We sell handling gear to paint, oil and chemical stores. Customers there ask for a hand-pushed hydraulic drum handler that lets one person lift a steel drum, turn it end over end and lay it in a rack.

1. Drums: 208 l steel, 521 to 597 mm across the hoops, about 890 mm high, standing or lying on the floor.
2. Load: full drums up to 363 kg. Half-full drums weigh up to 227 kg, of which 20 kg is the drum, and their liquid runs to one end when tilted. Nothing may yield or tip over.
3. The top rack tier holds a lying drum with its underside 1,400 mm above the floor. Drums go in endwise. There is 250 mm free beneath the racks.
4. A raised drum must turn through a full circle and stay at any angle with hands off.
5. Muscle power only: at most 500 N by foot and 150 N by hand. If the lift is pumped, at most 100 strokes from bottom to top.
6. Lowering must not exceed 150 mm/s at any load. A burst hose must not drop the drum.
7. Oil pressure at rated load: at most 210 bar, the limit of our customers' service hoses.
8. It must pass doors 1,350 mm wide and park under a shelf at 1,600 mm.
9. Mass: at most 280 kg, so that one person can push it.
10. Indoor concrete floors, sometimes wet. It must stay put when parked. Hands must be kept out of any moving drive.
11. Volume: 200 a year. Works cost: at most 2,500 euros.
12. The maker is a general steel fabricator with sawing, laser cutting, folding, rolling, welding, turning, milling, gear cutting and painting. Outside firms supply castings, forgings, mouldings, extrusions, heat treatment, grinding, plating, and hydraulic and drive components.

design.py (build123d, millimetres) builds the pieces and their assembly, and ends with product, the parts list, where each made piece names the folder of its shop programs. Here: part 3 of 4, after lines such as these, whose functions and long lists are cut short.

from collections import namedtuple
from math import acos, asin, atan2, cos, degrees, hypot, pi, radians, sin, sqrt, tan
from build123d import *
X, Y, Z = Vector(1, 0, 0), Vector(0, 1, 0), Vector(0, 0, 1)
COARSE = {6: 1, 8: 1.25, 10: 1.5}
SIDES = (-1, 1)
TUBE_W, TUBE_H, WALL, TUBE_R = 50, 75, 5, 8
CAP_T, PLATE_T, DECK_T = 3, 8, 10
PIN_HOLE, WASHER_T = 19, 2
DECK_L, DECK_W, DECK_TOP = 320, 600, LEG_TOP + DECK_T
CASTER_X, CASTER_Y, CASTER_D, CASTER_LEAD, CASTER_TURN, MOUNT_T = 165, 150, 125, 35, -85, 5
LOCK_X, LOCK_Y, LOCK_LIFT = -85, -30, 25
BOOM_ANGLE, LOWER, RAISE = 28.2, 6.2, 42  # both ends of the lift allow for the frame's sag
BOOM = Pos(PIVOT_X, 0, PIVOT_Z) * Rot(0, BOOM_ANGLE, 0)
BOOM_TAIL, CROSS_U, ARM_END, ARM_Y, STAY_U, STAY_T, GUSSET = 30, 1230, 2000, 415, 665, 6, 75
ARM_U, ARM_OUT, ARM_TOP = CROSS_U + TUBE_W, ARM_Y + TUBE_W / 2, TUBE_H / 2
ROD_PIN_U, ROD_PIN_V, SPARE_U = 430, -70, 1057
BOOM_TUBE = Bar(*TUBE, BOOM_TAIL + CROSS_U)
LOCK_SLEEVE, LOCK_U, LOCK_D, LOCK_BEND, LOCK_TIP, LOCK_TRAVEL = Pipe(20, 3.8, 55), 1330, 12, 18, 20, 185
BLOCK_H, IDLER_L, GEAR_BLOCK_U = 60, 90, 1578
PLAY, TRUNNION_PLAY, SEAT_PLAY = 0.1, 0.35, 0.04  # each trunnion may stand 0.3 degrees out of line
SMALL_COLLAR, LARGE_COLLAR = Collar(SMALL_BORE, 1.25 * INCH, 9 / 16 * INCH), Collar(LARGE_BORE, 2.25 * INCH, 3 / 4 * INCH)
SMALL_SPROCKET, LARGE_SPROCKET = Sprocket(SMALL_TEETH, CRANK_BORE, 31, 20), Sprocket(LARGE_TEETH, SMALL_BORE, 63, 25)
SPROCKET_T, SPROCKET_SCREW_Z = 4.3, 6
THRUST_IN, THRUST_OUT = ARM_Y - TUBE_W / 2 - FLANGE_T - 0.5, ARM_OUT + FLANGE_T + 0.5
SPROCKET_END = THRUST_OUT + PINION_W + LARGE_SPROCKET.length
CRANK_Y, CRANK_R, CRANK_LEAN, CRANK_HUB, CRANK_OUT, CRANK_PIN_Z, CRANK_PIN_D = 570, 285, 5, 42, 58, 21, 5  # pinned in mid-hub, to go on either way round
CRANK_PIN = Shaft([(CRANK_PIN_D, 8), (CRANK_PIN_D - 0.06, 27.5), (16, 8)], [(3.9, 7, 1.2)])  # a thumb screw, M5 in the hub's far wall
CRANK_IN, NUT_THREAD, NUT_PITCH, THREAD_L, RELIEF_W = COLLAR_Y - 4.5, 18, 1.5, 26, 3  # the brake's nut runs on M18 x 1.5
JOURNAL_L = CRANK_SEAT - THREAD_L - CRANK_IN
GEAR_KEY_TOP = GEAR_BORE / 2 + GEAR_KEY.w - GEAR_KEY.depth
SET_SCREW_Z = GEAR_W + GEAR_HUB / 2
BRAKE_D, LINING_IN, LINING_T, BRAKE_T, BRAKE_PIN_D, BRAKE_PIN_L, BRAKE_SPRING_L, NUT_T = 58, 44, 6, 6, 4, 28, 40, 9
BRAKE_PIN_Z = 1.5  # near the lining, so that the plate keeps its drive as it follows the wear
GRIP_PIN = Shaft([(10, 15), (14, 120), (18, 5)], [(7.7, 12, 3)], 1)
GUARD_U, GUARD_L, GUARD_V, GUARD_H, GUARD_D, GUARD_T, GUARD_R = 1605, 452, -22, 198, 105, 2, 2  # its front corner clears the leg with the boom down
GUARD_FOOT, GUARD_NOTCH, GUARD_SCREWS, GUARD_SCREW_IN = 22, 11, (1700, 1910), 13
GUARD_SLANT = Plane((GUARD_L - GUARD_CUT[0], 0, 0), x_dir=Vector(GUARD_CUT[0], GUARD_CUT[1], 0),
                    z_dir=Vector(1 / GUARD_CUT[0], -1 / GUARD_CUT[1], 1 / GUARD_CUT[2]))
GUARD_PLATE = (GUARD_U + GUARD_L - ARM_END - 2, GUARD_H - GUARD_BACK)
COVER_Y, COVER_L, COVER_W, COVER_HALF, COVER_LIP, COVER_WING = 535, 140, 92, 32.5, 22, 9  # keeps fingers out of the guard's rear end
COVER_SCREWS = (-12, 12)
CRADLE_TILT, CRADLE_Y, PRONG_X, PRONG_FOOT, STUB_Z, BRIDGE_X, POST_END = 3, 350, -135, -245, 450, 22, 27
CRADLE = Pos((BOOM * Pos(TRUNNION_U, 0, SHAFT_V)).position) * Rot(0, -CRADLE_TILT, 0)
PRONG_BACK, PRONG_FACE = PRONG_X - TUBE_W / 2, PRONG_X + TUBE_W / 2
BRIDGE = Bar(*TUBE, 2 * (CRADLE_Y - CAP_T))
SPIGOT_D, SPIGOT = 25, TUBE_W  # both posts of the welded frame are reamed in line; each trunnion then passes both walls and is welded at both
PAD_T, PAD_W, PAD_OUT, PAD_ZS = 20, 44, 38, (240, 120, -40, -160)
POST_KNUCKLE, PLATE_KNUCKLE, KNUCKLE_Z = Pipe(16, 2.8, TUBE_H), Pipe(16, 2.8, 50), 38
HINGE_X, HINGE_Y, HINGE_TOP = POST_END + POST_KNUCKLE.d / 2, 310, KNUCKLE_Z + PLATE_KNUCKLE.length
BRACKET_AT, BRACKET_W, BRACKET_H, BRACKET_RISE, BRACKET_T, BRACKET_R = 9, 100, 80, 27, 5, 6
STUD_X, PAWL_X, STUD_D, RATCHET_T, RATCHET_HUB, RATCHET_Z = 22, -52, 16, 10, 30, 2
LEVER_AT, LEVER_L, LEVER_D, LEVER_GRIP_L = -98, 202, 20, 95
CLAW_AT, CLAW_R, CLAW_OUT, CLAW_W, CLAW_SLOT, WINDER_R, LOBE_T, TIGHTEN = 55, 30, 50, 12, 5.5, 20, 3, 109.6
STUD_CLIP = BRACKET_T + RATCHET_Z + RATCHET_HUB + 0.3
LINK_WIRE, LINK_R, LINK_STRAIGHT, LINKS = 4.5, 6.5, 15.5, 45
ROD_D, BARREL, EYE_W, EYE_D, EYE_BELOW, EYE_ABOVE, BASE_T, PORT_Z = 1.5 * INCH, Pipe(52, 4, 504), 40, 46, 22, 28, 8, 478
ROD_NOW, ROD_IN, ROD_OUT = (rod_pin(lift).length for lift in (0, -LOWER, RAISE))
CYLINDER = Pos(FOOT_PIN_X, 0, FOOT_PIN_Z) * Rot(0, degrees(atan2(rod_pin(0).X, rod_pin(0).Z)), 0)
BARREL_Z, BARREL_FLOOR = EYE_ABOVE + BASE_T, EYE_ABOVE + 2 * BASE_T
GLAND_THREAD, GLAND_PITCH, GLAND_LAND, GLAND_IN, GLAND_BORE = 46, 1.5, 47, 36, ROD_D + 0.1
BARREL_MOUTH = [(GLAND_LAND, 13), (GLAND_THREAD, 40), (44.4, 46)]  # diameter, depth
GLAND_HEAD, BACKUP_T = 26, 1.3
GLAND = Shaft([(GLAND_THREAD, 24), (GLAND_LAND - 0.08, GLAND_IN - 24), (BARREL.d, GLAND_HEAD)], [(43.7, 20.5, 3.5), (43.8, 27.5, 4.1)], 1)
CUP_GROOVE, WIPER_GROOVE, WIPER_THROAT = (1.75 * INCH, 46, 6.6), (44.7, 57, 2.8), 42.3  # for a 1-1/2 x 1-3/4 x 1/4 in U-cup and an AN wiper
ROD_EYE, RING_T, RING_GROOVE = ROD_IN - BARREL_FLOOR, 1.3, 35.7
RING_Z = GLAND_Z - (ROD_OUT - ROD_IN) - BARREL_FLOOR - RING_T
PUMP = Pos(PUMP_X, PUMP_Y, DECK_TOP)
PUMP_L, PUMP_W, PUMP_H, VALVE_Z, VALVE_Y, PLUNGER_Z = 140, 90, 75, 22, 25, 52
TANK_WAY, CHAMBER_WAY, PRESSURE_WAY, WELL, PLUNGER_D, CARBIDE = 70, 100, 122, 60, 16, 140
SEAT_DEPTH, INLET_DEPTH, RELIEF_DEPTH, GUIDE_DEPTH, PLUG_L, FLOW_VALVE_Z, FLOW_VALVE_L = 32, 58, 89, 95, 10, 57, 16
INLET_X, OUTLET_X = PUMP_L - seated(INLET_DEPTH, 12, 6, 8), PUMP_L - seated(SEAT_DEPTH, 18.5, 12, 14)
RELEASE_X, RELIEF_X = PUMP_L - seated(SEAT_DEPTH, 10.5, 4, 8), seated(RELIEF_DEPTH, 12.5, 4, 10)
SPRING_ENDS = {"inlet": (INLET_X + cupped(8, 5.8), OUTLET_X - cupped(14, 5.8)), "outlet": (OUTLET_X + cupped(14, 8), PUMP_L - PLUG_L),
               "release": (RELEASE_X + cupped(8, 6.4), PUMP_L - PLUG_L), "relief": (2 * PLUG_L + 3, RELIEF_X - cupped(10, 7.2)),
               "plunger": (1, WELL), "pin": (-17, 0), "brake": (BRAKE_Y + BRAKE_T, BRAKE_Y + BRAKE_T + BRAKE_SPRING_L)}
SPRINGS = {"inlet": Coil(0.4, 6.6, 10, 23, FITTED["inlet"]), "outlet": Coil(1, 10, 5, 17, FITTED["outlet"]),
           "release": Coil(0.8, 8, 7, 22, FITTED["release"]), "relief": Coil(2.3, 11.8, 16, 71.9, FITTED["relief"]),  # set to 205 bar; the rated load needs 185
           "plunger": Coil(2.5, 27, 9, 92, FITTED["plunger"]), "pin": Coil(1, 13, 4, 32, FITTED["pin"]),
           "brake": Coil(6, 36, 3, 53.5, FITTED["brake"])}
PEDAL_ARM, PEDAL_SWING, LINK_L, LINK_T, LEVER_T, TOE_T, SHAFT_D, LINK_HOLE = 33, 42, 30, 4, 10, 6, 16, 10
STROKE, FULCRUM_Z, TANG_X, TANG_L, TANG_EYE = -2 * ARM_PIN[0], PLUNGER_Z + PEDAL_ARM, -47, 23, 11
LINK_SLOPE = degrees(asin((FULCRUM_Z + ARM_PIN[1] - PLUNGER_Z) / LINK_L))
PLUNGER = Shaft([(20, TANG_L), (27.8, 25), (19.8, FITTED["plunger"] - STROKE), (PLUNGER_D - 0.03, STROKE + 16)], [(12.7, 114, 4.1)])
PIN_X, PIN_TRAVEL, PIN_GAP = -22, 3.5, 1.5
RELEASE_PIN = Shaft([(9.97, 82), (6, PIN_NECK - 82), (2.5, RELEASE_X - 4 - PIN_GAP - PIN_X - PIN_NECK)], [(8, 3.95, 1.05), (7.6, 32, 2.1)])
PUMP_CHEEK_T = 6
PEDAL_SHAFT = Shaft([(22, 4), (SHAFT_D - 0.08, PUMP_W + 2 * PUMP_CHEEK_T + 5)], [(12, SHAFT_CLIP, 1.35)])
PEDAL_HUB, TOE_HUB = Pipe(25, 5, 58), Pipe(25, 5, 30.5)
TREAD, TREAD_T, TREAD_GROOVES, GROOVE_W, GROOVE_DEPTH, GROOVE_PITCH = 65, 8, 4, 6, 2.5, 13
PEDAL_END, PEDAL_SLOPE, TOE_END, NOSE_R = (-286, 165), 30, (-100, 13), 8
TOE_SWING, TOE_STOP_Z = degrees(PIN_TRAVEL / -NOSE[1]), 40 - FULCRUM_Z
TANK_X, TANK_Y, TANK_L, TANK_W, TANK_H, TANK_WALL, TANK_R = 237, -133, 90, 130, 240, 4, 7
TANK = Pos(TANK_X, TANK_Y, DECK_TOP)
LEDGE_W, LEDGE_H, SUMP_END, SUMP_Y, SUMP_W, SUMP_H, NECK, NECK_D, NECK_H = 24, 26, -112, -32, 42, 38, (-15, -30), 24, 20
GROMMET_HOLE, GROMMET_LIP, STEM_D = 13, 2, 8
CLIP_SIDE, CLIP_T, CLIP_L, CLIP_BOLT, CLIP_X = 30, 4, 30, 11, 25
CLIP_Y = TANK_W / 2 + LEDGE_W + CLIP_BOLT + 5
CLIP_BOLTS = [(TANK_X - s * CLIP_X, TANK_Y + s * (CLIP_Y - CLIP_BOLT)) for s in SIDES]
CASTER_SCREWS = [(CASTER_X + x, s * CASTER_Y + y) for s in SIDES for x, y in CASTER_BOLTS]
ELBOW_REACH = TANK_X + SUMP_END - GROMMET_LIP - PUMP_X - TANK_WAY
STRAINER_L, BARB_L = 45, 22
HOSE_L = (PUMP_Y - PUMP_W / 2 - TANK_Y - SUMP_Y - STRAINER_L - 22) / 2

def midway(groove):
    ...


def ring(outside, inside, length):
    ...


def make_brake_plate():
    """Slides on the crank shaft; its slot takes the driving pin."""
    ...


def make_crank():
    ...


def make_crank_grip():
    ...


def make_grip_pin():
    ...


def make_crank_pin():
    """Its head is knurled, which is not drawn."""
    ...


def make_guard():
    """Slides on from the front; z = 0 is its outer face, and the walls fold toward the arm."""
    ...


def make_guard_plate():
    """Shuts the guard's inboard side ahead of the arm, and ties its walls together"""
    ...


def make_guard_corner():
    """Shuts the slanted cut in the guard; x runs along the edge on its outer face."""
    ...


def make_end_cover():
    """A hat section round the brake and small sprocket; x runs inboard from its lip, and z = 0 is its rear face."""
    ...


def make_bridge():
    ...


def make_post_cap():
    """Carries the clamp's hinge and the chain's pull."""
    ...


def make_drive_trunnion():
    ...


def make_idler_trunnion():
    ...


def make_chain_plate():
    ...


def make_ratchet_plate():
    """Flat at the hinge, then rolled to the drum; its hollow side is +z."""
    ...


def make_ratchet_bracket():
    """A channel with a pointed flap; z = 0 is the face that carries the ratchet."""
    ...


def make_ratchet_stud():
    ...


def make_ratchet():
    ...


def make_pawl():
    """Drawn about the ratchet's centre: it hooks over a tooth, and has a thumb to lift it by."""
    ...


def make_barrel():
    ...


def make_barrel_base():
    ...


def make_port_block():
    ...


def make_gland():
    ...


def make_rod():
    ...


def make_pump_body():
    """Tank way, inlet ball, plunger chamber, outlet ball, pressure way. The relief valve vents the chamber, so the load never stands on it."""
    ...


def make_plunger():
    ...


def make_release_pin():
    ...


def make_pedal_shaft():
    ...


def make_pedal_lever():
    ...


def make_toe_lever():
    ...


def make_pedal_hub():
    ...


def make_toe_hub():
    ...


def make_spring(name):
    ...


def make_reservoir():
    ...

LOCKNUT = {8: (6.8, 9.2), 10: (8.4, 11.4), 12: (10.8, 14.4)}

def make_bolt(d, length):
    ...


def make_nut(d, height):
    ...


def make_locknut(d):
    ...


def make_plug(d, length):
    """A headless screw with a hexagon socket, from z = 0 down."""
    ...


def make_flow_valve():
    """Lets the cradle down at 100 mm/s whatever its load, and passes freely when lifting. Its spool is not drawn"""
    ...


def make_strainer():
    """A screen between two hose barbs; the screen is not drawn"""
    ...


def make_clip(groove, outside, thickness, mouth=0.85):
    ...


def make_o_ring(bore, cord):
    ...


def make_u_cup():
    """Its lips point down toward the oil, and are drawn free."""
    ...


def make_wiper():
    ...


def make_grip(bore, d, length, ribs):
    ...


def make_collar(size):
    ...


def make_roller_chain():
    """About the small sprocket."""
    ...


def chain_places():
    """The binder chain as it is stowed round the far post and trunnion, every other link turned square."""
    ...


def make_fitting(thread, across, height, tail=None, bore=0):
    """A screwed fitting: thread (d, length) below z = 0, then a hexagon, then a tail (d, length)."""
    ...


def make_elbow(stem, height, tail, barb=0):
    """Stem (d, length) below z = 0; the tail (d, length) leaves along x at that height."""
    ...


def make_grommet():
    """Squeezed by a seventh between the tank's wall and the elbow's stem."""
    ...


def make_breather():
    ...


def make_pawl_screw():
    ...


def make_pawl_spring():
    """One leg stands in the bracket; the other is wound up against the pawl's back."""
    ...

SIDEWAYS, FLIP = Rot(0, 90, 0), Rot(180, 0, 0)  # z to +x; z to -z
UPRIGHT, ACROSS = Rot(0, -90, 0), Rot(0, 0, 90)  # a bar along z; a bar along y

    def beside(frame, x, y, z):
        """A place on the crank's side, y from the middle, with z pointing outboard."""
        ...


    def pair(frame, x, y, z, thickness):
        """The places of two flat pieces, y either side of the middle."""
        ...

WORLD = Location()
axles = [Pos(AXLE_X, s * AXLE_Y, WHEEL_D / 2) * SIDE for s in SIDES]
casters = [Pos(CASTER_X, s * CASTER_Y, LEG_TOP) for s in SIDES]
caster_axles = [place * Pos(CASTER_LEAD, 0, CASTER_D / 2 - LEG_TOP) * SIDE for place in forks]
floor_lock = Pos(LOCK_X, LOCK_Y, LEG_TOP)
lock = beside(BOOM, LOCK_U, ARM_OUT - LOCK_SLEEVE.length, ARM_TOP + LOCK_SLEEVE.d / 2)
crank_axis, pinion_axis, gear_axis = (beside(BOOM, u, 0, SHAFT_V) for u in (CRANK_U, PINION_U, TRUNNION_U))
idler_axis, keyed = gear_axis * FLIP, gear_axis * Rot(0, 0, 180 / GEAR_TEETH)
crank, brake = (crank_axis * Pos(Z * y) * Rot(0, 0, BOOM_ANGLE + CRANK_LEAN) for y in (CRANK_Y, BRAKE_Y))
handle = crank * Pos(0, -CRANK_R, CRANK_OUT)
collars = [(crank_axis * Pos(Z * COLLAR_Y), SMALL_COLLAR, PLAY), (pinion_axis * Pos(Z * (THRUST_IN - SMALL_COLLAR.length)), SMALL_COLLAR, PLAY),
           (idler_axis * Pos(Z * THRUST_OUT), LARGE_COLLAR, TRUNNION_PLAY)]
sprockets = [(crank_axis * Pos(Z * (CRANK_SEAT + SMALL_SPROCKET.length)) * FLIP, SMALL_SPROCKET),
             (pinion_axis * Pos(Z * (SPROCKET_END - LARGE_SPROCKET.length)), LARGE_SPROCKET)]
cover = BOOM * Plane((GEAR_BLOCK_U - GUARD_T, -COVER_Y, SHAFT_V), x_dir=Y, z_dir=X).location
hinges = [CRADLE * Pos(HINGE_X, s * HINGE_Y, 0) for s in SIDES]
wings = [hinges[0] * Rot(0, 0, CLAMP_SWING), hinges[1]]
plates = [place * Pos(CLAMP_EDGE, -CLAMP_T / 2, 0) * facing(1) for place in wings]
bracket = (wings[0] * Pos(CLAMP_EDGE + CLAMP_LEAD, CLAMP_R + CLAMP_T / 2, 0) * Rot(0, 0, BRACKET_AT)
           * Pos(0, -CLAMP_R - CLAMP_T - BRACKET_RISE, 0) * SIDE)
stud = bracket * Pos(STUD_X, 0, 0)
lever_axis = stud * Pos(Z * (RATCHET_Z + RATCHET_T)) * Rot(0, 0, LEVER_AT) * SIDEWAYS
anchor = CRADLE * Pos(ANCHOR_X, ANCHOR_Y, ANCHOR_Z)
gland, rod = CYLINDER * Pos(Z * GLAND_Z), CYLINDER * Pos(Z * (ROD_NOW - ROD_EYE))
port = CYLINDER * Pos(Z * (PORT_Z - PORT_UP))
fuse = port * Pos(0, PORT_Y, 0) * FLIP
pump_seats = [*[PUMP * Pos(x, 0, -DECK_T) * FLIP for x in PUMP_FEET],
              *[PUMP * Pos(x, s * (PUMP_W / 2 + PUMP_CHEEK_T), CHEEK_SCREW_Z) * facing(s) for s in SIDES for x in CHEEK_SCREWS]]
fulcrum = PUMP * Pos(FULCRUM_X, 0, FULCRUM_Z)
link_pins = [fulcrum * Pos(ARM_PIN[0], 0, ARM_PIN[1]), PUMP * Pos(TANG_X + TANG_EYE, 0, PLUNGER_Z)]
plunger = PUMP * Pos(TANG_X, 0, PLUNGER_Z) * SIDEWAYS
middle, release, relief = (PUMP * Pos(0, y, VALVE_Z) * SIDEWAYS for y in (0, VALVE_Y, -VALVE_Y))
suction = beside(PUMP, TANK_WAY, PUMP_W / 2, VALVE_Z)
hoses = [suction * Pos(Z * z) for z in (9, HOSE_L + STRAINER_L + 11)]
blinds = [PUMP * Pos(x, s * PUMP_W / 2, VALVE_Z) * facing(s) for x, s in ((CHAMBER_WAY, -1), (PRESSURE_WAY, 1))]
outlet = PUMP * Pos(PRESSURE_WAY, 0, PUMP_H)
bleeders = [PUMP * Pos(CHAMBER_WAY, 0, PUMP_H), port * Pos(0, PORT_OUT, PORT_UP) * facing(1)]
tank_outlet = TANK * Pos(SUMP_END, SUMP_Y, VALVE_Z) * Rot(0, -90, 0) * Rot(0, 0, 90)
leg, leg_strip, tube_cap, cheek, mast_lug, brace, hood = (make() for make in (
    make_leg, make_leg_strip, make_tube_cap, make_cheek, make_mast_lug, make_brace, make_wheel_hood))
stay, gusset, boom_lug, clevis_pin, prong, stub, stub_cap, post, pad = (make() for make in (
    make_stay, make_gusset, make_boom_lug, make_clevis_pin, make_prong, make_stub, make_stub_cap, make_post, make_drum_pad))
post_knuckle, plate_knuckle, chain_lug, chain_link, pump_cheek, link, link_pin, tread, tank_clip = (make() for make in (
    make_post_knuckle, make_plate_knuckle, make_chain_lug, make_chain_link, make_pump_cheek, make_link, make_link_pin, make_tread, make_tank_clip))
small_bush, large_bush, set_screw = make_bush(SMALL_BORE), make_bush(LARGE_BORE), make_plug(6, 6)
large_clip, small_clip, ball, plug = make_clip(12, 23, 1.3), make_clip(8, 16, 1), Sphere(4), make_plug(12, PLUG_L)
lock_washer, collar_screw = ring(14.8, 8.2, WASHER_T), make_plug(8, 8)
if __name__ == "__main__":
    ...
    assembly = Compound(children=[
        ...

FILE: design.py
        crank_axis * Pos(Z * (SPROCKET_END - SPROCKET_T / 2)) * make_roller_chain(),  # Roller chain
        *[place * make_collar(size) for place, size, _ in collars[:2]],  # Shaft collar
        collars[2][0] * make_collar(LARGE_COLLAR),  # Trunnion collar
        *[place * Pos((size.bore - play) / 2 + 8, 0, size.length / 2) * SIDEWAYS * collar_screw for place, size, play in collars],  # Collar screw
        *[place * Rot(0, 0, turn) * Pos((size.bore - SEAT_PLAY) / 2 + 6, 0, SPROCKET_SCREW_Z) * SIDEWAYS * set_screw for place, size in sprockets for turn in (90, 180)],  # Set screw
        keyed * Pos(GEAR_KEY_TOP + 6, 0, THRUST_OUT + SET_SCREW_Z) * SIDEWAYS * set_screw,  # Set screw
        beside(BOOM, GUARD_U, ARM_OUT + GUARD_D + GUARD_T, GUARD_V) * make_guard(),  # Guard

        beside(BOOM, GUARD_U + GUARD_L - GUARD_PLATE[0], ARM_OUT, GUARD_V) * make_guard_plate(),  # Guard plate
        beside(BOOM, GUARD_U, ARM_OUT + GUARD_D + GUARD_T, GUARD_V) * GUARD_SLANT.location * make_guard_corner(),  # Guard corner
        *[BOOM * Pos(u, GUARD_SCREW_IN - ARM_OUT, ARM_TOP + BLOCK_H + GUARD_T) * make_bolt(6, 10) for u in GUARD_SCREWS],  # Guard screw
        cover * make_end_cover(),  # End cover
        *[cover * Pos(COVER_Y - ARM_Y + y, 0, 0) * FLIP * make_bolt(6, 10) for y in COVER_SCREWS],  # Guard screw

        brake * Pos(-Z * LINING_T) * ring(BRAKE_D, LINING_IN, LINING_T),  # Brake lining
        brake * make_brake_plate(),  # Brake plate
        brake * Pos(-BRAKE_PIN_L / 2, 0, BRAKE_PIN_Z) * SIDEWAYS * ring(BRAKE_PIN_D, 2.4, BRAKE_PIN_L),  # Brake pin
        brake * Pos(Z * BRAKE_T) * make_spring("brake"),  # Brake spring
        brake * Pos(Z * (BRAKE_T + BRAKE_SPRING_L)) * ring(34, 19, 3),  # Brake washer
        brake * Pos(Z * (BRAKE_T + BRAKE_SPRING_L + 3)) * make_nut(NUT_THREAD, NUT_T),  # Brake nut
        crank * make_crank(),  # Crank
        crank * Pos(-17.5, 0, CRANK_PIN_Z) * SIDEWAYS * make_crank_pin(),  # Crank pin
        handle * Pos(Z * 0.5) * make_crank_grip(),  # Crank grip
        handle * Pos(-Z * GRIP_PIN.steps[0][1]) * make_grip_pin(),  # Grip pin

        *[CRADLE * Pos(PRONG_X, s * (CRADLE_Y - TUBE_H / 2), PRONG_FOOT + CAP_T) * ACROSS * UPRIGHT * prong for s in SIDES],  # Prong
        *[CRADLE * Pos(PRONG_BACK + CAP_T, s * (CRADLE_Y - TUBE_H / 2), STUB_Z + TUBE_H / 2) * stub for s in SIDES],  # Stub
        *[CRADLE * Pos(PRONG_BACK, s * (CRADLE_Y - TUBE_H / 2), STUB_Z + TUBE_H / 2) * SIDEWAYS * stub_cap for s in SIDES],  # Stub cap
        CRADLE * Pos(BRIDGE_X, -BRIDGE.length / 2, STUB_Z + TUBE_H / 2) * ACROSS * make_bridge(),  # Bridge
        *[CRADLE * Pos(PRONG_FACE, s * (CRADLE_Y - TUBE_W / 2), 0) * Rot(90 + 90 * s, 0, 0) * post for s in SIDES],  # Post
        *[CRADLE * Pos(PRONG_X, s * (CRADLE_Y - TUBE_H / 2), PRONG_FOOT) * tube_cap for s in SIDES],  # Tube cap
        *[place * tube_cap for place in pair(CRADLE, BRIDGE_X, BRIDGE.length / 2, STUB_Z + TUBE_H / 2, CAP_T)],  # Tube cap
        *[CRADLE * Pos(POST_END, s * (CRADLE_Y - TUBE_W / 2), 0) * Rot(90, -90, 0) * make_post_cap() for s in SIDES],  # Post cap
        *[CRADLE * Pos(PRONG_BACK, s * (CRADLE_Y - TUBE_H), z) * Rot(90 + 90 * s, 0, 0) * Pos(-Z * PAD_T / 2) * pad for s in SIDES for z in PAD_ZS],  # Drum pad
        keyed * Pos(Z * (CRADLE_Y - SPIGOT)) * make_drive_trunnion(),  # Drive trunnion
        idler_axis * Pos(Z * (CRADLE_Y - SPIGOT)) * make_idler_trunnion(),  # Idler trunnion
        *[place * Pos(-Z * POST_KNUCKLE.length / 2) * post_knuckle for place in hinges],  # Post knuckle
        anchor * Pos(-Z * (LINK_WIRE / 2 + PLATE_T)) * chain_lug,  # Chain lug
        anchor * Pos(Z * LINK_WIRE / 2) * ring(16, 8.4, 1.6),  # Anchor washer
        anchor * Pos(Z * (LINK_WIRE / 2 + 1.6)) * make_bolt(8, 25),  # Anchor bolt
        anchor * FLIP * Pos(Z * (LINK_WIRE / 2 + PLATE_T)) * make_locknut(8),  # Anchor nut
        *[place * chain_link for place in chain_places()],  # Chain link

        plates[0] * make_ratchet_plate(),  # Ratchet plate
        plates[1] * make_chain_plate(),  # Chain plate
        *[place * Pos(Z * z) * plate_knuckle for place in wings for z in (-HINGE_TOP, KNUCKLE_Z)],  # Plate knuckle
        *[place * Pos(Z * HINGE_TOP) * make_bolt(10, 190) for place in hinges],  # Hinge bolt
        *[place * FLIP * Pos(Z * (HINGE_TOP + 0.3)) * make_locknut(10) for place in hinges],  # Locknut
        bracket * make_ratchet_bracket(),  # Ratchet bracket
        stud * Pos(-Z * BRACKET_T) * make_ratchet_stud(),  # Ratchet stud
        stud * Pos(Z * RATCHET_Z) * make_ratchet(),  # Ratchet
        lever_axis * Pos(Z * (LEVER_L + 3 - LEVER_GRIP_L)) * make_grip(LEVER_D - 1, 26, LEVER_GRIP_L, 6),  # Ratchet grip
        stud * Pos(Z * (STUD_CLIP - BRACKET_T)) * large_clip,  # Large clip
        stud * Pos(Z * 0.1) * make_pawl(),  # Pawl
        stud * Pos(X * PAWL_X) * make_pawl_screw(),  # Pawl screw
        stud * Pos(PAWL_X, 0, -BRACKET_T) * FLIP * make_nut(8, LOCKNUT[8][0]),  # Pawl nut
        stud * make_pawl_spring(),  # Pawl spring

        CYLINDER * Pos(Z * BARREL_Z) * make_barrel(),  # Barrel
        CYLINDER * Pos(-Z * EYE_BELOW) * make_barrel_base(),  # Barrel base
        port * make_port_block(),  # Port block
        gland * make_gland(),  # Gland
        rod * make_rod(),  # Rod
        rod * Pos(Z * RING_Z) * make_clip(RING_GROOVE, RING_GROOVE + 6, RING_T, 0.1),  # Stop ring
        gland * Pos(Z * (midway(GLAND.grooves[1]) - BACKUP_T / 2)) * make_o_ring(44, 2),  # Gland seal
        gland * Pos(Z * (sum(GLAND.grooves[1][1:]) - BACKUP_T)) * ring(GLAND_LAND, GLAND.grooves[1][0], BACKUP_T),  # Gland back-up ring
        gland * Pos(Z * sum(CUP_GROOVE[1:])) * make_u_cup(),  # Rod seal
        gland * Pos(Z * WIPER_GROOVE[1]) * make_wiper(),  # Wiper
        fuse * make_fitting((12, 10), 17, 22, (14, 50), 5),  # Velocity fuse
        *[place * ring(10, 6.2, 1) for place in bleeders],  # Sealing washer
        *[place * Pos(Z) * make_bolt(6, 8) for place in bleeders],  # Bleed screw

        PUMP * make_pump_body(),  # Pump body
        *[place * pump_cheek for place in pair(PUMP, 0, PUMP_W / 2, 0, PUMP_CHEEK_T)],  # Pump cheek
        *[place * lock_washer for place in pump_seats],  # Lock washer
        *[place * Pos(Z * WASHER_T) * make_bolt(8, 20) for place in pump_seats],  # Pump screw
        beside(fulcrum, 0, -PUMP_W / 2 - PUMP_CHEEK_T - PEDAL_SHAFT.steps[0][1], 0) * make_pedal_shaft(),  # Pedal shaft
        beside(fulcrum, 0, PUMP_W / 2 + PUMP_CHEEK_T + 0.3, 0) * large_clip,  # Large clip
        beside(fulcrum, 0, -LEVER_T / 2, 0) * make_pedal_lever(),  # Pedal lever
        beside(fulcrum, 0, PUMP_W / 2 - 0.5 - PEDAL_HUB.length, 0) * make_pedal_hub(),  # Pedal hub
        beside(fulcrum, 0, -VALVE_Y - TOE_T / 2, 0) * make_toe_lever(),  # Toe lever
        beside(fulcrum, 0, 0.5 - PUMP_W / 2, 0) * make_toe_hub(),  # Toe hub
        fulcrum * Pos(PEDAL_END[0], 0, PEDAL_END[1]) * Rot(0, PEDAL_SLOPE, 0) * tread,  # Tread
        fulcrum * Pos(TOE_END[0], VALVE_Y + TREAD / 2 - 12, TOE_END[1]) * tread,  # Tread
        *[place * Rot(0, 0, -LINK_SLOPE) * link for place in pair(link_pins[0], 0, LEVER_T / 2 + 0.2, 0, LINK_T)],  # Link
        *[beside(place, 0, -LEVER_T / 2 - LINK_T - 3.2, 0) * link_pin for place in link_pins],  # Link pin
        *[beside(place, 0, LEVER_T / 2 + LINK_T + 0.5, 0) * small_clip for place in link_pins],  # Small clip
        plunger * make_plunger(),  # Plunger
        plunger * Pos(Z * (midway(PLUNGER.grooves[0]) + BACKUP_T / 2)) * make_o_ring(12.5, 2),  # Plunger seal
        plunger * Pos(Z * PLUNGER.grooves[0][1]) * ring(PLUNGER_D, PLUNGER.grooves[0][0], BACKUP_T),  # Plunger back-up ring
        plunger * Pos(Z * (SPRING_ENDS["plunger"][0] - TANG_X)) * make_spring("plunger"),  # Plunger spring
        release * Pos(Z * PIN_X) * make_release_pin(),  # Release pin
        release * Pos(Z * (PIN_X + midway(RELEASE_PIN.grooves[1]))) * make_o_ring(7.5, 1.5),  # Pin seal
        release * Pos(Z * (SPRING_ENDS["pin"][0] - 1)) * small_clip,  # Small clip
        release * Pos(Z * SPRING_ENDS["pin"][0]) * make_spring("pin"),  # Pin spring
        middle * Pos(Z * INLET_X) * ball,  # Inlet ball
        middle * Pos(Z * OUTLET_X) * Sphere(7),  # Outlet ball
        release * Pos(Z * RELEASE_X) * ball,  # Release ball
        relief * Pos(Z * RELIEF_X) * Sphere(5),  # Relief ball
        middle * Pos(Z * SPRING_ENDS["inlet"][0]) * make_spring("inlet"),  # Inlet spring
        middle * Pos(Z * SPRING_ENDS["outlet"][0]) * make_spring("outlet"),  # Outlet spring
        release * Pos(Z * SPRING_ENDS["release"][0]) * make_spring("release"),  # Release spring
        relief * Pos(Z * SPRING_ENDS["relief"][0]) * make_spring("relief"),  # Relief spring
        middle * Pos(Z * PUMP_L) * make_plug(20, PLUG_L),  # Valve plug
        *[place * plug for place in (release * Pos(Z * PUMP_L), relief * Pos(Z * PUMP_L), *blinds)],  # Port plug
        relief * FLIP * make_plug(14, PLUG_L),  # Relief plug
        relief * Pos(Z * (SPRING_ENDS["relief"][0] - PLUG_L)) * FLIP * make_plug(14, PLUG_L),  # Relief screw
        PUMP * Pos(PRESSURE_WAY, 0, FLOW_VALVE_Z) * make_flow_valve(),  # Flow valve
        outlet * make_elbow((12, 10), 16, (14, 35)),  # Pressure elbow
        suction * make_fitting((20, 8), 22, 8, (10, BARB_L), 6),  # Suction barb
        *[place * ring(16, 9.5, HOSE_L) for place in hoses],  # Suction hose
        *[place * Pos(Z * z) * ring(17.4, 15.6, 7) for place in hoses for z in (6, HOSE_L - 13)],  # Hose clamp
        hoses[0] * Pos(Z * (HOSE_L + 1)) * make_strainer(),  # Strainer
        TANK * make_reservoir(),  # Reservoir
        tank_outlet * make_grommet(),  # Tank grommet
        tank_outlet * Pos(Z * GROMMET_LIP) * make_elbow((STEM_D, 13), ELBOW_REACH, (10, BARB_L), barb=9.4),  # Tank elbow
        TANK * Pos(*NECK, TANK_H + NECK_H - 12) * make_breather(),  # Breather
        *[TANK * Rot(0, 0, 90 - 90 * s) * Pos(-CLIP_X - CLIP_L / 2, CLIP_Y, CLIP_SIDE) * FLIP * tank_clip for s in SIDES],  # Tank clip
        *[Pos(x, y, DECK_TOP + CLIP_SIDE) * make_bolt(8, 40) for x, y in CLIP_BOLTS],  # Tank bolt
    ])

    def spot(frame, *point):
        return list((frame * Pos(*point or (0, 0, 0))).position)

    def way(frame, direction):
        return list((frame * Pos(direction)).position - frame.position)

    def copies(name, *numbers):
        """One number: the first so many copies; two: from one to the other."""
        first, last = numbers if len(numbers) == 2 else (1, *numbers)
        return [f"{name}-{k}" for k in range(first, last + 1)]

    def one(*names):
        return [f"{name}-1" for name in names]

    def thread(male, d, pitch, start, end):
        return {"threads": [{"male": male, "d": d, "pitch": pitch, "from": start, "to": end}]}

    def screwed(d, pitch, length):
        return thread(True, d, pitch, [0, 0, 0], [0, 0, -length])

    def across(d, along, bore, outside, z):
        """A set screw's thread through a hub."""
        return thread(False, d, COARSE[d], *[list(along * size / 2 + Z * z) for size in (bore - 1, outside)])["threads"][0]

    def made(material, finish, *names):
        return {name: {"folder": name.lower().replace(" ", "_"), "material": material, "finish": finish} for name in names}

    def bought(name, material="steel", finish="zinc steel", **more):
        return {"bought": name, "material": material, "finish": finish, **more}

    BLUE, BLACK, ZINC = "#1f3f94 paint", "black paint", "zinc steel"
    S235, S355, C45, FREE_CUTTING = "mild steel S235", "structural steel S355", "steel C45", "free-cutting steel 11SMnPb30"
    ALLOY = "alloy steel 42CrMo4"  # bar is bought quenched and tempered
    CASTER, FLOOR_LOCK = "swivel caster 125 x 50, polyurethane on steel, 300 kg", "floor lock for 125 mm casters"
    WHEEL = "wheel 200 x 50, glass-filled nylon, roller bearing 19 mm, 540 kg"
    pieces = {
        **made(S355, BLUE, "Leg", "Leg strip", "Cross member", "Deck", "Mast", "Cheek", "Mast lug", "Brace", "Boom tube", "Boom liner", "Cross tube",
               "Gear arm", "Idler arm", "Stay", "Boom lug", "Prong", "Stub", "Bridge", "Post", "Drive trunnion", "Idler trunnion", "Chain lug", "Ratchet stud",
               "Lock pin", "Post cap", "Ratchet bracket"),
        **made(S235, BLUE, "Tube cap", "Push bar", "Gusset", "Lock sleeve", "Gear block", "Idler block", "Stub cap", "Drum pad",
               "Post knuckle", "Plate knuckle", "Ratchet plate", "Chain plate", "Tank clip"),
        **made("cast steel", BLUE, "Wheel hood"), **made("cast steel", ZINC, "Crank"),
        **made(ALLOY, BLUE, "Ratchet"), **made("wear steel 450 HB", BLUE, "Pawl"),
        **made("steel DC01", "#e0a514 paint", "Guard", "Guard plate", "Guard corner"), **made("steel DC01", BLUE, "End cover"),
        **made(C45, ZINC, "Link pin", "Grip pin"), **made(ALLOY, ZINC, "Clevis pin", "Pedal shaft", "Crank pin"), **made(ALLOY, "blackened steel", "Gear", "Crank shaft"),
        **made(ALLOY, "steel", "Pinion shaft", "Plunger", "Release pin"), **made(C45, "chrome", "Rod"),
        **made(S355, BLACK, "Barrel", "Barrel base", "Port block"), **made("ductile iron", BLACK, "Gland"),
        **made(FREE_CUTTING, ZINC, "Crank grip", "Pump body"),
        **made(S355, ZINC, "Pump cheek", "Pedal lever", "Pedal hub", "Toe lever", "Toe hub", "Tread", "Link", "Brake plate"),

        **made("spring steel", "steel", *[f"{name.title()} spring" for name in SPRINGS]), **made("HDPE", "#d9d0b8 plastic", "Reservoir"),
        **{name: {"bought": size} for name, size in {
            "Axle nut": "ISO7040 M12", "Axle washer": "ISO7089 M12", "Wheel washer": "ISO7089 M20", "Caster screw": "ISO4017 M8x16", "Floor lock bolt": "ISO4017 M10x30",
            "Locknut": "ISO7040 M10", "Pin washer": "ISO7089 M20", "Block bolt": "ISO4762 M10x20", "Set screw": "ISO4026 M6x6",
            "Collar screw": "ISO4026 M8x8", "Anchor washer": "ISO7089 M8", "Pawl nut": "ISO4032 M8",
            "Guard screw": "ISO4017 M6x10", "Anchor bolt": "ISO4017 M8x25", "Anchor nut": "ISO7040 M8",
            "Large clip": "DIN6799 12", "Small clip": "DIN6799 8", "Bleed screw": "ISO4017 M6x8", "Pump screw": "ISO4017 M8x20",
            "Tank bolt": "ISO4017 M8x40", "Inlet ball": "BALL 8", "Outlet ball": "BALL 14", "Release ball": "BALL 8", "Relief ball": "BALL 10"}.items()},
        **{name: bought(f"ORING {size}", "rubber NBR", "black rubber") for name, size in {
            "Gland seal": "44x2", "Plunger seal": "12.5x2", "Pin seal": "7.5x1.5", "Lock ring": "11.5x2"}.items()},
        **{f"{name} back-up ring": bought(f"back-up ring {size} x 1.3, NBR 90 Shore", "rubber NBR", "black rubber")
           for name, size in (("Gland", "43.8 x 47"), ("Plunger", "12.7 x 16"))},
        "Rod seal": bought("polyurethane U-cup rod seal 1-1/2 x 1-3/4 x 1/4 in, 350 bar", "TPU", "black rubber"),
        "Wiper": bought("polyurethane lip wiper, AN style, for a 1-1/2 in rod", "TPU", "black rubber"),
        "Axle bolt": bought("hexagon bolt ISO 4014 M12 x 100", finish=BLUE, **thread(True, 12, 1.75, [0, 0, -70], [0, 0, -100])),
        "Hinge bolt": bought("hexagon bolt DIN 931 M10 x 190", finish=BLUE, **thread(True, 10, 1.5, [0, 0, -158], [0, 0, -190])),
        "Push grip": bought("push-on rubber grip for 25 mm tube", "rubber", "#c0392b plastic"),
        "Ratchet grip": bought("push-on ribbed rubber grip for 20 mm bar", "rubber", "#1f3f94 plastic"),
        "Wheel": bought(WHEEL, "PA6-GF30", "black plastic"), "Wheel sleeve": bought("caster spanner bushing 19 x 12 x 73"),
        "Caster plate": bought(CASTER), "Caster fork": bought(CASTER), "Caster wheel": bought(CASTER, finish="#4a2026 plastic"),
        "Floor lock": bought(FLOOR_LOCK), "Floor pad": bought(FLOOR_LOCK),
        "Lock stop pin": bought("spring pin ISO 8752 4 x 20", "spring steel"),
        "Brake pin": bought("spring pin ISO 8752 4 x 28", "spring steel"),
        "Brake lining": bought("moulded friction lining ring 58 x 44 x 6", "phenolic laminate", "#4a3b30 plastic"),  # a filled resin, friction 0.35
        "Brake washer": bought("washer ISO 7089 M18"),
        "Brake nut": bought("thin nut ISO 8675 M18x1.5 with locking patch", **thread(False, NUT_THREAD, NUT_PITCH, [0, 0, 0], [0, 0, NUT_T])),
        "Crank bush": bought("flanged dry-running bronze sleeve bearing with graphite plugs 3/4 x 1 x 1 in", "phosphor bronze", "bronze"),
        "Retaining ring": bought("retaining ring DIN 471 19 x 1.2", "spring steel"),
        "Stop ring": bought("heavy spiral retaining ring for a 1-1/2 in shaft", "spring steel", "blackened steel"),
        "Shaft bush": bought("flanged cast bronze sleeve bearing 3/4 x 1 x 1 in", "phosphor bronze", "bronze"),
        "Trunnion bush": bought("flanged cast bronze sleeve bearing 1-1/2 x 1-3/4 x 1 in", "phosphor bronze", "bronze"),
        "Grease nipple": bought("grease nipple DIN 71412 M6", **screwed(6, 1, 5.5)),
        **{name: bought(f"square key {size}, round ends", C45, "steel") for name, size in {
            "Gear key": "3/8 x 2-1/8 in", "Pinion key": "3/16 x 15/16 in", "Crank key": "3/16 x 3/4 in"}.items()},
        **{name: bought(f"sprocket 35B{size.teeth}, {inches} in keyed bore, two set screws", C45, "blackened steel",
                        threads=[across(6, along, size.bore, size.hub, SPROCKET_SCREW_Z) for along in (Y, -X)])
           for name, inches, size in (("Small sprocket", "5/8", SMALL_SPROCKET), ("Large sprocket", "3/4", LARGE_SPROCKET))},
        "Roller chain": bought("roller chain no. 35, 84 links", finish="blackened steel"),
        **{name: bought(f"shaft collar {inches} in", threads=[across(8, X, size.bore, size.d, size.length / 2)])
           for name, inches, size in (("Shaft collar", "3/4", SMALL_COLLAR), ("Trunnion collar", "1-1/2", LARGE_COLLAR))},
        "Lock washer": bought("spring lock washer DIN 127 M8", "spring steel"),  # drawn pressed flat
        "Chain link": bought("link of welded chain 4.5 mm, grade 43"),
        "Pawl screw": bought("shoulder screw ISO 7379 10 x 20, M8", finish=BLUE, **screwed(8, 1.25, 13)),
        "Pawl spring": bought("torsion spring, 1.2 mm wire, 4 coils, wound up 45 degrees as fitted", "spring steel", "blackened steel", flexible=True),
        "Velocity fuse": bought("velocity fuse M12x1.5 with face seal and swivel hose end, 350 bar", **screwed(12, 1.5, 10)),
        "Sealing washer": bought("copper sealing washer DIN 7603 6 x 10", "copper", "copper"),
        "Valve plug": bought("taper sealing plug DIN 906 M20x1.5", **screwed(20, 1.5, PLUG_L)),
        "Port plug": bought("taper sealing plug DIN 906 M12x1.5", **screwed(12, 1.5, PLUG_L)),
        "Relief plug": bought("taper sealing plug DIN 906 M14x1.5", **screwed(14, 1.5, PLUG_L)),
        "Relief screw": bought("socket set screw M14x1.5 with locking patch", **screwed(14, 1.5, PLUG_L)),
        "Flow valve": bought("screw-in pressure-compensated lowering valve M12x1.5, 1.5 l/min, 315 bar", **screwed(12, 1.5, FLOW_VALVE_L)),
        "Strainer": bought("in-line oil strainer, 100 mesh, for 10 mm hose"),
        "Pressure elbow": bought("hose elbow M12x1.5 taper with swivel hose end, 350 bar", **screwed(12, 1.5, 10)),
        "Suction barb": bought("hose barb 10 mm, M20x1.5 taper", "brass", "brass", **screwed(20, 1.5, 8)),
        "Suction hose": bought("oil hose 3/8 x 5/8 in", "rubber NBR", "black rubber"),
        "Hose clamp": bought("ear clamp 17 mm", "stainless steel 304", "steel"),
        "Tank grommet": bought("tank grommet 8 x 13 mm", "rubber NBR", "black rubber"),
        "Tank elbow": bought("barbed push-in tank elbow 8 to 10 mm", "PA6", "white plastic"),
        "Breather": bought("push-on rubber breather cap 24 mm with felt filter", "rubber NBR", "#cdbf9c plastic"),
    }
    pieces["Gland"] |= thread(True, GLAND_THREAD, GLAND_PITCH, [0, 0, 0], [0, 0, GLAND.grooves[0][1]])
    pieces["Barrel"] |= thread(False, GLAND_THREAD, GLAND_PITCH, *[[0, 0, BARREL.length - depth] for _, depth in BARREL_MOUTH[:2]])
    pieces["Crank shaft"] |= thread(True, NUT_THREAD, NUT_PITCH, [0, 0, JOURNAL_L + RELIEF_W], [0, 0, JOURNAL_L + THREAD_L])
    pieces["Grip pin"] |= thread(True, 10, 1.5, [0, 0, 0], [0, 0, GRIP_PIN.grooves[0][1]])
    pieces["Crank"] |= thread(False, 10, 1.5, [0, -CRANK_R, CRANK_OUT], [0, -CRANK_R, CRANK_OUT - 16])
    pieces["Crank"]["threads"] += thread(False, CRANK_PIN_D, 0.8, [-18, 0, CRANK_PIN_Z], [-10, 0, CRANK_PIN_Z])["threads"]
    pieces["Crank pin"] |= thread(True, CRANK_PIN_D, 0.8, [0, 0, 0], [0, 0, CRANK_PIN.grooves[0][1]])

    boom_frame = [*one("Boom tube", "Boom liner", "Cross tube", "Gear arm", "Idler arm", "Lock sleeve"), *copies("Tube cap", 3, 6), *copies("Stay", 2),
                  *copies("Gusset", 2), *copies("Boom lug", 2)]
    bodies = {
        "base": [],
        "boom": [*boom_frame, *one("Lock ring", "Gear block", "Idler block", "Roller chain", "Guard", "Guard plate", "Guard corner", "End cover"), *copies("Block bolt", 5),
                 *copies("Crank bush", 2), *copies("Shaft bush", 2), *copies("Trunnion bush", 4), *copies("Grease nipple", 3),
                 *copies("Guard screw", 4), "Clevis pin-3", "Pin washer-3", "Retaining ring-3"],
        "barrel": [*one("Barrel", "Barrel base", "Port block", "Gland", "Gland seal", "Gland back-up ring", "Rod seal", "Wiper", "Velocity fuse"),
                   "Sealing washer-2", "Bleed screw-2"],
        "rod": one("Rod", "Stop ring"),
        "crank": [*one("Crank shaft", "Crank", "Crank pin", "Grip pin", "Small sprocket", "Crank key", "Shaft collar", "Collar screw",
                       "Brake lining", "Brake plate", "Brake pin", "Brake spring", "Brake washer", "Brake nut"), *copies("Set screw", 2), "Retaining ring-4"],
        "grip": one("Crank grip"),
        "pinion": [*one("Pinion shaft", "Large sprocket", "Pinion key"), "Shaft collar-2", "Collar screw-2", *copies("Set screw", 3, 4)],
        "cradle": [*one("Bridge", "Drive trunnion", "Idler trunnion", "Gear", "Gear key", "Trunnion collar", "Chain lug", "Anchor bolt", "Anchor washer", "Anchor nut"),
                   *[copy for name in ("Prong", "Stub", "Stub cap", "Post", "Post cap", "Post knuckle", "Hinge bolt") for copy in copies(name, 2)],
                   *copies("Tube cap", 7, 10), *copies("Drum pad", 8), *copies("Locknut", 5, 6), "Collar screw-3", "Set screw-5",
                   *copies("Chain link", LINKS)],
        "lock": one("Lock pin", "Lock stop pin"),
        "ratchet plate": [*one("Ratchet plate", "Ratchet bracket", "Ratchet stud", "Large clip", "Pawl screw", "Pawl nut", "Pawl spring"), *copies("Plate knuckle", 2)],
        "chain plate": ["Chain plate-1", *copies("Plate knuckle", 3, 4)],
        "ratchet": one("Ratchet", "Ratchet grip"), "pawl": one("Pawl"),
        "pedal": one("Pedal lever", "Pedal hub", "Tread"), "links": [*copies("Link", 2), *copies("Link pin", 2), *copies("Small clip", 2)],
        "plunger": one("Plunger", "Plunger seal", "Plunger back-up ring"), "toe lever": [*one("Toe lever", "Toe hub"), "Tread-2"],
        "release pin": [*one("Release pin", "Pin seal"), "Small clip-3"], "floor pad": one("Floor pad"),
        **{f"{name} ball": one(f"{name.title()} ball") for name in ("inlet", "outlet", "release", "relief")},
        **{f"wheel {k}": [f"Wheel-{k}", *copies("Wheel washer", 2 * k - 1, 2 * k)] for k in (1, 2)},
        **{f"{name.lower()} {k}": [f"{name}-{k}"] for name in ("Caster fork", "Caster wheel") for k in (1, 2)},
    }

    def joined(how, first, *others):
        return [[first, other, how] for other in others]

    # Welds are MIG fillets. Spring pins are drawn squeezed to their holes
    # The grip pin, the gland and the block, guard, tank and set screws go in with thread locker, which is not listed
    joins = [
        *[join for k in (1, 2) for join in (
            *joined("weld", f"Leg-{k}", *one("Cross member", "Deck"), *[f"{name}-{k}" for name in ("Leg strip", "Tube cap", "Wheel hood", "Brace")]),
            *joined("weld", "Mast-1", f"Cheek-{k}", f"Mast lug-{k}", f"Brace-{k}"), [f"Brace-{k}", f"Cheek-{k}", "weld"],
            [f"Leg strip-{k}", f"Wheel hood-{k}", "weld"], ["Push bar-1", f"Push grip-{k}", "press"],
            *joined("weld", "Boom tube-1", f"Stay-{k}", f"Boom lug-{k}"), *joined("weld", "Cross tube-1", f"Stay-{k}", f"Gusset-{k}", f"Tube cap-{k + 2}"),
            *joined("weld", ("Gear arm-1", "Idler arm-1")[k - 1], "Cross tube-1", f"Gusset-{k}", f"Tube cap-{k + 4}"),
            *joined("weld", f"Prong-{k}", f"Stub-{k}", f"Post-{k}", f"Tube cap-{k + 6}", *copies("Drum pad", 4 * k - 3, 4 * k)),
            *joined("weld", "Bridge-1", f"Stub-{k}", f"Tube cap-{k + 8}"), [f"Stub-{k}", f"Stub cap-{k}", "weld"],
            *joined("weld", f"Post cap-{k}", f"Post-{k}", f"Post knuckle-{k}"),
            [f"Post-{k}", ("Drive trunnion-1", "Idler trunnion-1")[k - 1], "weld"],
            *joined("weld", ("Ratchet plate-1", "Chain plate-1")[k - 1], *copies("Plate knuckle", 2 * k - 1, 2 * k)),
            *joined("crimp", f"Suction hose-{k}", *copies("Hose clamp", 2 * k - 1, 2 * k)),
            *joined("press", f"Suction hose-{k}", "Strainer-1", ("Suction barb-1", "Tank elbow-1")[k - 1]))],
        *joined("weld", "Deck-1", *one("Cross member", "Mast")), [*one("Mast", "Push bar"), "weld"],
        *joined("weld", "Boom tube-1", *one("Boom liner", "Cross tube")), [*one("Gear arm", "Lock sleeve"), "weld"], ["Post cap-2", "Chain lug-1", "weld"],
        *joined("weld", "Ratchet bracket-1", *one("Ratchet plate", "Ratchet stud")), *joined("weld", "Barrel-1", *one("Barrel base", "Port block")),
        *joined("weld", "Pedal lever-1", *one("Pedal hub", "Tread")), *joined("weld", "Toe lever-1", "Toe hub-1", "Tread-2"),
        *joined("press", "Gear block-1", *copies("Crank bush", 2), *copies("Shaft bush", 2), *copies("Trunnion bush", 2)),
        *joined("press", "Idler block-1", *copies("Trunnion bush", 3, 4)),
        [*one("Lock pin", "Lock stop pin"), "press"],
        [*one("Crank shaft", "Brake pin"), "press"], [*one("Brake plate", "Brake lining"), "glue"],
        [*one("Ratchet", "Ratchet grip"), "press"], [*one("Rod", "Stop ring"), "snap"],
        *[[f"Clevis pin-{k}", f"Retaining ring-{k}", "snap"] for k in (1, 2, 3)], ["Crank shaft-1", "Retaining ring-4", "snap"],
        *joined("weld", "Guard-1", *one("Guard plate", "Guard corner")),
        *joined("press", "Tank grommet-1", *one("Reservoir", "Tank elbow")), [*one("Reservoir", "Breather"), "press"],
        *[[f"Chain link-{k}", f"Chain link-{k + 1}", "linked"] for k in range(1, LINKS)],
    ]

    def joint(kind, moves, on, frame, axis=Z, span=None, **more):
        return {"name": moves, "type": kind, "on": on, "moves": moves, "at": spot(frame), "axis": way(frame, axis), **({"range": span} if span else {}), **more}

    ROTATE = {"lift": 30}
    joints = [
        # The boom stands on the oil that the outlet and release balls trap, not on friction
        joint("hinge", "boom", "base", BOOM, -Y, [-LOWER, RAISE], name="lift", holds_by=one("Outlet ball", "Pump body")),
        joint("hinge", "barrel", "base", CYLINDER, Y),
        joint("slide", "rod", "barrel", gland, Z, [ROD_IN - ROD_NOW, ROD_OUT - ROD_NOW]),
        joint("hinge", "crank", "boom", crank_axis * Pos(Z * ARM_Y), after=ROTATE, holds_by=one("Brake lining", "Gear block")),
        joint("hinge", "grip", "crank", handle),
        joint("hinge", "pinion", "boom", pinion_axis * Pos(Z * ARM_Y)),
        joint("hinge", "cradle", "boom", gear_axis, after=ROTATE),
        joint("slide", "lock", "boom", lock, Z, [0, LOCK_TRAVEL], holds_by=one("Lock ring", "Lock pin")),
        joint("hinge", "ratchet plate", "cradle", hinges[0], Z, [-40, 40], holds_by="hand"),
        joint("hinge", "chain plate", "cradle", hinges[1], -Z, [-10, 115], holds_by="hand"),  # the stowed chain ends it; with the chain let out it opens further
        joint("hinge", "ratchet", "ratchet plate", stud, Z, [-38, TIGHTEN], holds_by=one("Pawl", "Ratchet")),
        joint("hinge", "pawl", "ratchet plate", stud * Pos(X * PAWL_X), Z, [-1, 15]),
        joint("hinge", "pedal", "base", fulcrum, -Y, [0, PEDAL_SWING]),
        joint("hinge", "links", "pedal", link_pins[0], Y),
        joint("slide", "plunger", "base", plunger, Z, [0, STROKE]),
        joint("hinge", "toe lever", "base", fulcrum * Pos(Y * VALVE_Y), -Y, [0, TOE_SWING]),
        joint("slide", "release pin", "base", release, Z, [0, PIN_TRAVEL]),
        joint("slide", "release ball", "base", release * Pos(Z * RELEASE_X), Z, [0, PIN_TRAVEL - PIN_GAP]),
        # Oil lifts these three against their springs; the ranges are their lift in use, and end at no stop
        joint("slide", "inlet ball", "base", middle * Pos(Z * INLET_X), Z, [0, 3], holds_by="load"),
        joint("slide", "outlet ball", "base", middle * Pos(Z * OUTLET_X), Z, [0, 3], holds_by="load"),
        joint("slide", "relief ball", "base", relief * Pos(Z * RELIEF_X), -Z, [0, 1.5], holds_by="load"),
        joint("slide", "floor pad", "base", floor_lock, Z, [0, LOCK_LIFT], holds_by=one("Floor lock", "Floor pad")),
        *[each for k in (1, 2) for each in (joint("hinge", f"wheel {k}", "base", axles[k - 1]), joint("hinge", f"caster fork {k}", "base", casters[k - 1]),
                                            joint("hinge", f"caster wheel {k}", f"caster fork {k}", caster_axles[k - 1]))],
    ]

    def spring(name, frame, first, second):
        start, end = SPRING_ENDS[name]
        return {"copy": f"{name.title()} spring-1", "from": [first, spot(frame, 0, 0, start)], "to": [second, spot(frame, 0, 0, end)]}

    def put(names, direction=Z, travel=100, frame=WORLD, **more):
        return {"put": [names] if isinstance(names, str) else names, "from": way(frame, direction), "travel": travel, **more}

    def both(name, direction, travel=100, frame=WORLD, first=1):
        """A copy from each side."""
        return [put(f"{name}-{first + k}", direction * s, travel, frame) for k, s in enumerate(SIDES)]

    def group(name, steps, *coming):
        return [{"group": name, "steps": steps}, put(f"@{name}", *coming)]

    def fitted(names, how):
        return {"put": names, "in_place": how}

    def pinned(k):
        return [put(f"Clevis pin-{k}", Y), put(f"Pin washer-{k}", -Y), put(f"Retaining ring-{k}", -Y, 20)]

    # Each weldment is coated before anything is fitted to it. The boom's pivots, the posts and the barrel's mouth are cut after welding; not listed
    order = [
        put("Cross member-1"), *both("Leg", Y), put(copies("Tube cap", 2), -X), put("Deck-1"), put(copies("Wheel hood", 2), X), put("Mast-1"),
        *both("Mast lug", Y), *both("Cheek", Y), *both("Brace", Y, 500), put(copies("Leg strip", 2)), put("Push bar-1", -X), *both("Push grip", Y, 130),
        *[step for k in (1, 2) for step in group(f"wheel {k}", [put(f"Wheel-{k}"), *both("Wheel washer", Y, 20, first=2 * k - 1)], -Z, 250)],
        put(copies("Wheel sleeve", 2), Y), put(copies("Axle bolt", 2), -Y, 120), put(copies("Axle washer", 2), Y), put(copies("Axle nut", 2), Y),
        *[put([f"Caster {name}-{k}" for name in ("plate", "fork", "wheel")], -Z) for k in (1, 2)],
        *[{"put": [f"{name}-{k}"], "path": [[0, 0, -17], [x - CASTER_X, 0, 0], [0, 0, -120]]}
          for k, (x, _) in enumerate(CASTER_SCREWS, 1) for name in ("Lock washer", "Caster screw")],
        put(one("Floor lock", "Floor pad"), -Z), put(copies("Floor lock bolt", 4), -Z, 35), put(copies("Locknut", 4)),
        *group("cylinder", [
            put("Barrel-1"), put("Barrel base-1", -Z, 30, CYLINDER), put("Port block-1", Y),
            *group("rod", [
                put("Gland-1"), fitted(one("Gland back-up ring"), "opened"), fitted(one("Gland seal", "Rod seal", "Wiper"), "opened"),
                put("Rod-1", Z, 600, CYLINDER), put("Stop ring-1", -Z, 130, CYLINDER)],
                Z, 520, CYLINDER),
            put("Sealing washer-2", Y), put("Bleed screw-2", Y), put("Velocity fuse-1", -Z, 30, CYLINDER)], X, 120, CYLINDER), *pinned(2),
        *group("boom", [
            put("Boom tube-1"), put("Boom liner-1", X, BOOM_TUBE.length, BOOM), put("Cross tube-1", X, 100, BOOM),
            put(one("Gear arm", "Idler arm"), X, 100, BOOM), *both("Tube cap", Y, first=3),
            put(copies("Tube cap", 5, 6), X, 50, BOOM), put(copies("Stay", 2), Z, 100, BOOM), put(copies("Gusset", 2), Z, 100, BOOM), *both("Boom lug", Y),
            put("Lock sleeve-1", Z, 50, BOOM), fitted(one("Lock ring"), "opened"), put("Lock pin-1", -Y, 280), put("Lock stop pin-1", X, 30, BOOM)], Z, 200),
        *pinned(1), *pinned(3),

        *group("cradle", [
            put("Bridge-1"), put(copies("Stub", 2), -X, 50, CRADLE), put(copies("Stub cap", 2), -X, 50, CRADLE), *both("Tube cap", Y, first=9),
            put(copies("Prong", 2), -Z, 50, CRADLE), put(copies("Tube cap", 7, 8), -Z, 50, CRADLE), put(copies("Drum pad", 4), Y), put(copies("Drum pad", 5, 8), -Y),
            put(copies("Post", 2), X, 50, CRADLE), put(copies("Post cap", 2), X, 50, CRADLE), put("Chain lug-1", X, 50, CRADLE),
            put(copies("Post knuckle", 2), X, 50, CRADLE), put("Drive trunnion-1", -Y), put("Idler trunnion-1", Y),
            *group("gear block", [put("Gear block-1"), put(one("Crank bush", "Shaft bush", "Trunnion bush"), -Y, 40),
                                  put(["Crank bush-2", "Shaft bush-2", "Trunnion bush-2"], Y, 40), put(copies("Grease nipple", 2), Z, 20, BOOM)], -Y, 130),
            *group("idler block", [put("Idler block-1"), put("Trunnion bush-3", Y, 40), put("Trunnion bush-4", -Y, 40), put("Grease nipple-3", Z, 20, BOOM)], Y, 130)],
            Z, 400, BOOM),
        put(copies("Block bolt", 5), -Z, 100, BOOM), put("Trunnion collar-1", Y), put("Collar screw-3", X, 20, idler_axis),
        put("Pinion shaft-1", -Y), put("Crank shaft-1", -Y), put(copies("Shaft collar", 2), Y, 20), put("Retaining ring-4", Y, 10),
        put(copies("Collar screw", 2), X, 12, BOOM),
        put("Brake pin-1", X, 30, brake), *group("brake", [put("Brake plate-1"), put("Brake lining-1", Y)], -Y, 200),
        *[put(f"Brake {name}-1", -Y, 200) for name in ("spring", "washer", "nut")],
        put("Gear key-1", X, 12, keyed), put("Gear-1", -Y), put("Set screw-5", X, 20, keyed), put(one("Pinion key", "Crank key"), X, 12, BOOM),
        put(one("Small sprocket", "Large sprocket"), -Y, 160), put("Set screw-1", -Z, 30, BOOM), put("Set screw-3", Z, 30, BOOM),
        put(copies("Set screw", 4)[1::2], -X, 30, BOOM),
        fitted(one("Roller chain"), "wound"),
        *group("guard", [put("Guard-1"), put("Guard plate-1", Y), put("Guard corner-1", -Y)], X, 480, BOOM), put(copies("Guard screw", 2), Z, 30, BOOM),

        put("End cover-1", -X, 50, BOOM), put(copies("Guard screw", 3, 4), -X, 30, BOOM), put("Crank-1", -Y), put("Crank pin-1", X, 50, crank),
        put("Crank grip-1", -Y), put("Grip pin-1", -Y, 160),
        *group("ratchet plate", [
            put("Ratchet plate-1"), put(copies("Plate knuckle", 2), -X, 30, wings[0]),
            *group("bracket", [put("Ratchet bracket-1"), put("Ratchet stud-1", Z, 30, stud)], Z, 50, stud),
            put("Ratchet-1", Z, 60, stud), put("Large clip-1", -X, 30, stud), put("Ratchet grip-1", Z, 110, lever_axis),
            put("Pawl-1", Z, 50, stud), put("Pawl spring-1", Z, 50, stud), put("Pawl screw-1", Z, 50, stud),
            {"put": ["Pawl nut-1"], "path": [way(stud, -Z * 9), way(stud, Y * 120)]}], X, 150, CRADLE),
        *group("chain plate", [put("Chain plate-1"), put(copies("Plate knuckle", 3, 4), -X, 30, wings[1])], X, 100, CRADLE),
        put(copies("Hinge bolt", 2), Z, 200, CRADLE), put(copies("Locknut", 5, 6), -Z, 30, CRADLE),
        put("Chain link-1", X, 50, CRADLE), put("Anchor washer-1", Z, 50, CRADLE), put("Anchor bolt-1", Z, 50, CRADLE), put("Anchor nut-1", -Z, 100, CRADLE),
        *[fitted([name], "wound") for name in copies("Chain link", 2, LINKS)],  # the chain comes ready linked
        *group("pump", [
            put("Pump body-1"), put("Inlet ball-1", X), put("Inlet spring-1", X), put("Outlet ball-1", X), put("Outlet spring-1", X), put("Valve plug-1", X),
            put("Flow valve-1"), put("Release ball-1", X), put("Release spring-1", X), put(copies("Port plug", 2), X), *both("Port plug", Y, first=3),
            put("Relief ball-1", -X, 120), put("Relief spring-1", -X, 120), put("Relief screw-1", -X), put("Relief plug-1", -X), put("Pin spring-1", -X),
            *group("release pin", [put("Release pin-1"), fitted(one("Pin seal"), "opened"), put("Small clip-3", -X, 30, release)], -X, 140),
            put("Plunger spring-1", -X), *group("plunger", [put("Plunger-1"), *[fitted(one(name), "opened") for name in ("Plunger back-up ring", "Plunger seal")]], -X),
            *group("pedal", [put("Pedal lever-1"), put("Pedal hub-1", -Y), put("Tread-1")], Z),
            *both("Link", Y, 10), put(copies("Link pin", 2), Y, 30), put(copies("Small clip", 2), -X, 12),
            *group("toe lever", [put("Toe lever-1"), put("Toe hub-1", Y), put("Tread-2")], Y),
            *both("Pump cheek", Y), put(copies("Lock washer", 11, 12), -Y), put(copies("Pump screw", 3, 4), -Y),
            put(copies("Lock washer", 13, 14), Y), put(copies("Pump screw", 5, 6), Y), put("Pedal shaft-1", Y, 130), put("Large clip-2", -X, 30),
            put("Sealing washer-1"), put("Bleed screw-1"), put("Pressure elbow-1"), put("Suction barb-1", -Y)], Z),
        put(copies("Lock washer", 9, 10), -Z, 30), put(copies("Pump screw", 2), -Z, 30), put("Suction hose-1", -Y, 40), put(copies("Hose clamp", 2), -Y),
        put("Strainer-1", -Y, 40), put("Suction hose-2", -Y, 40), put(copies("Hose clamp", 3, 4), -Y),
        *group("tank", [put("Reservoir-1"), put("Tank grommet-1", -X), put("Tank elbow-1", -X), put("Breather-1")], -Y, 100),
        put(copies("Tank clip", 2)), put(copies("Tank bolt", 2)),
    ]

    product = {
        "name": "Hydraulic drum stacker", "yearly": 200, "pieces": pieces, "bodies": bodies, "joins": joins, "joints": joints, "order": order,
        "loops": [{"between": ["rod", "boom"], "at": spot(BOOM, ROD_PIN_U, 0, ROD_PIN_V), "axis": list(Y)},
                  {"between": ["links", "plunger"], "at": spot(link_pins[1]), "axis": list(Y)}],
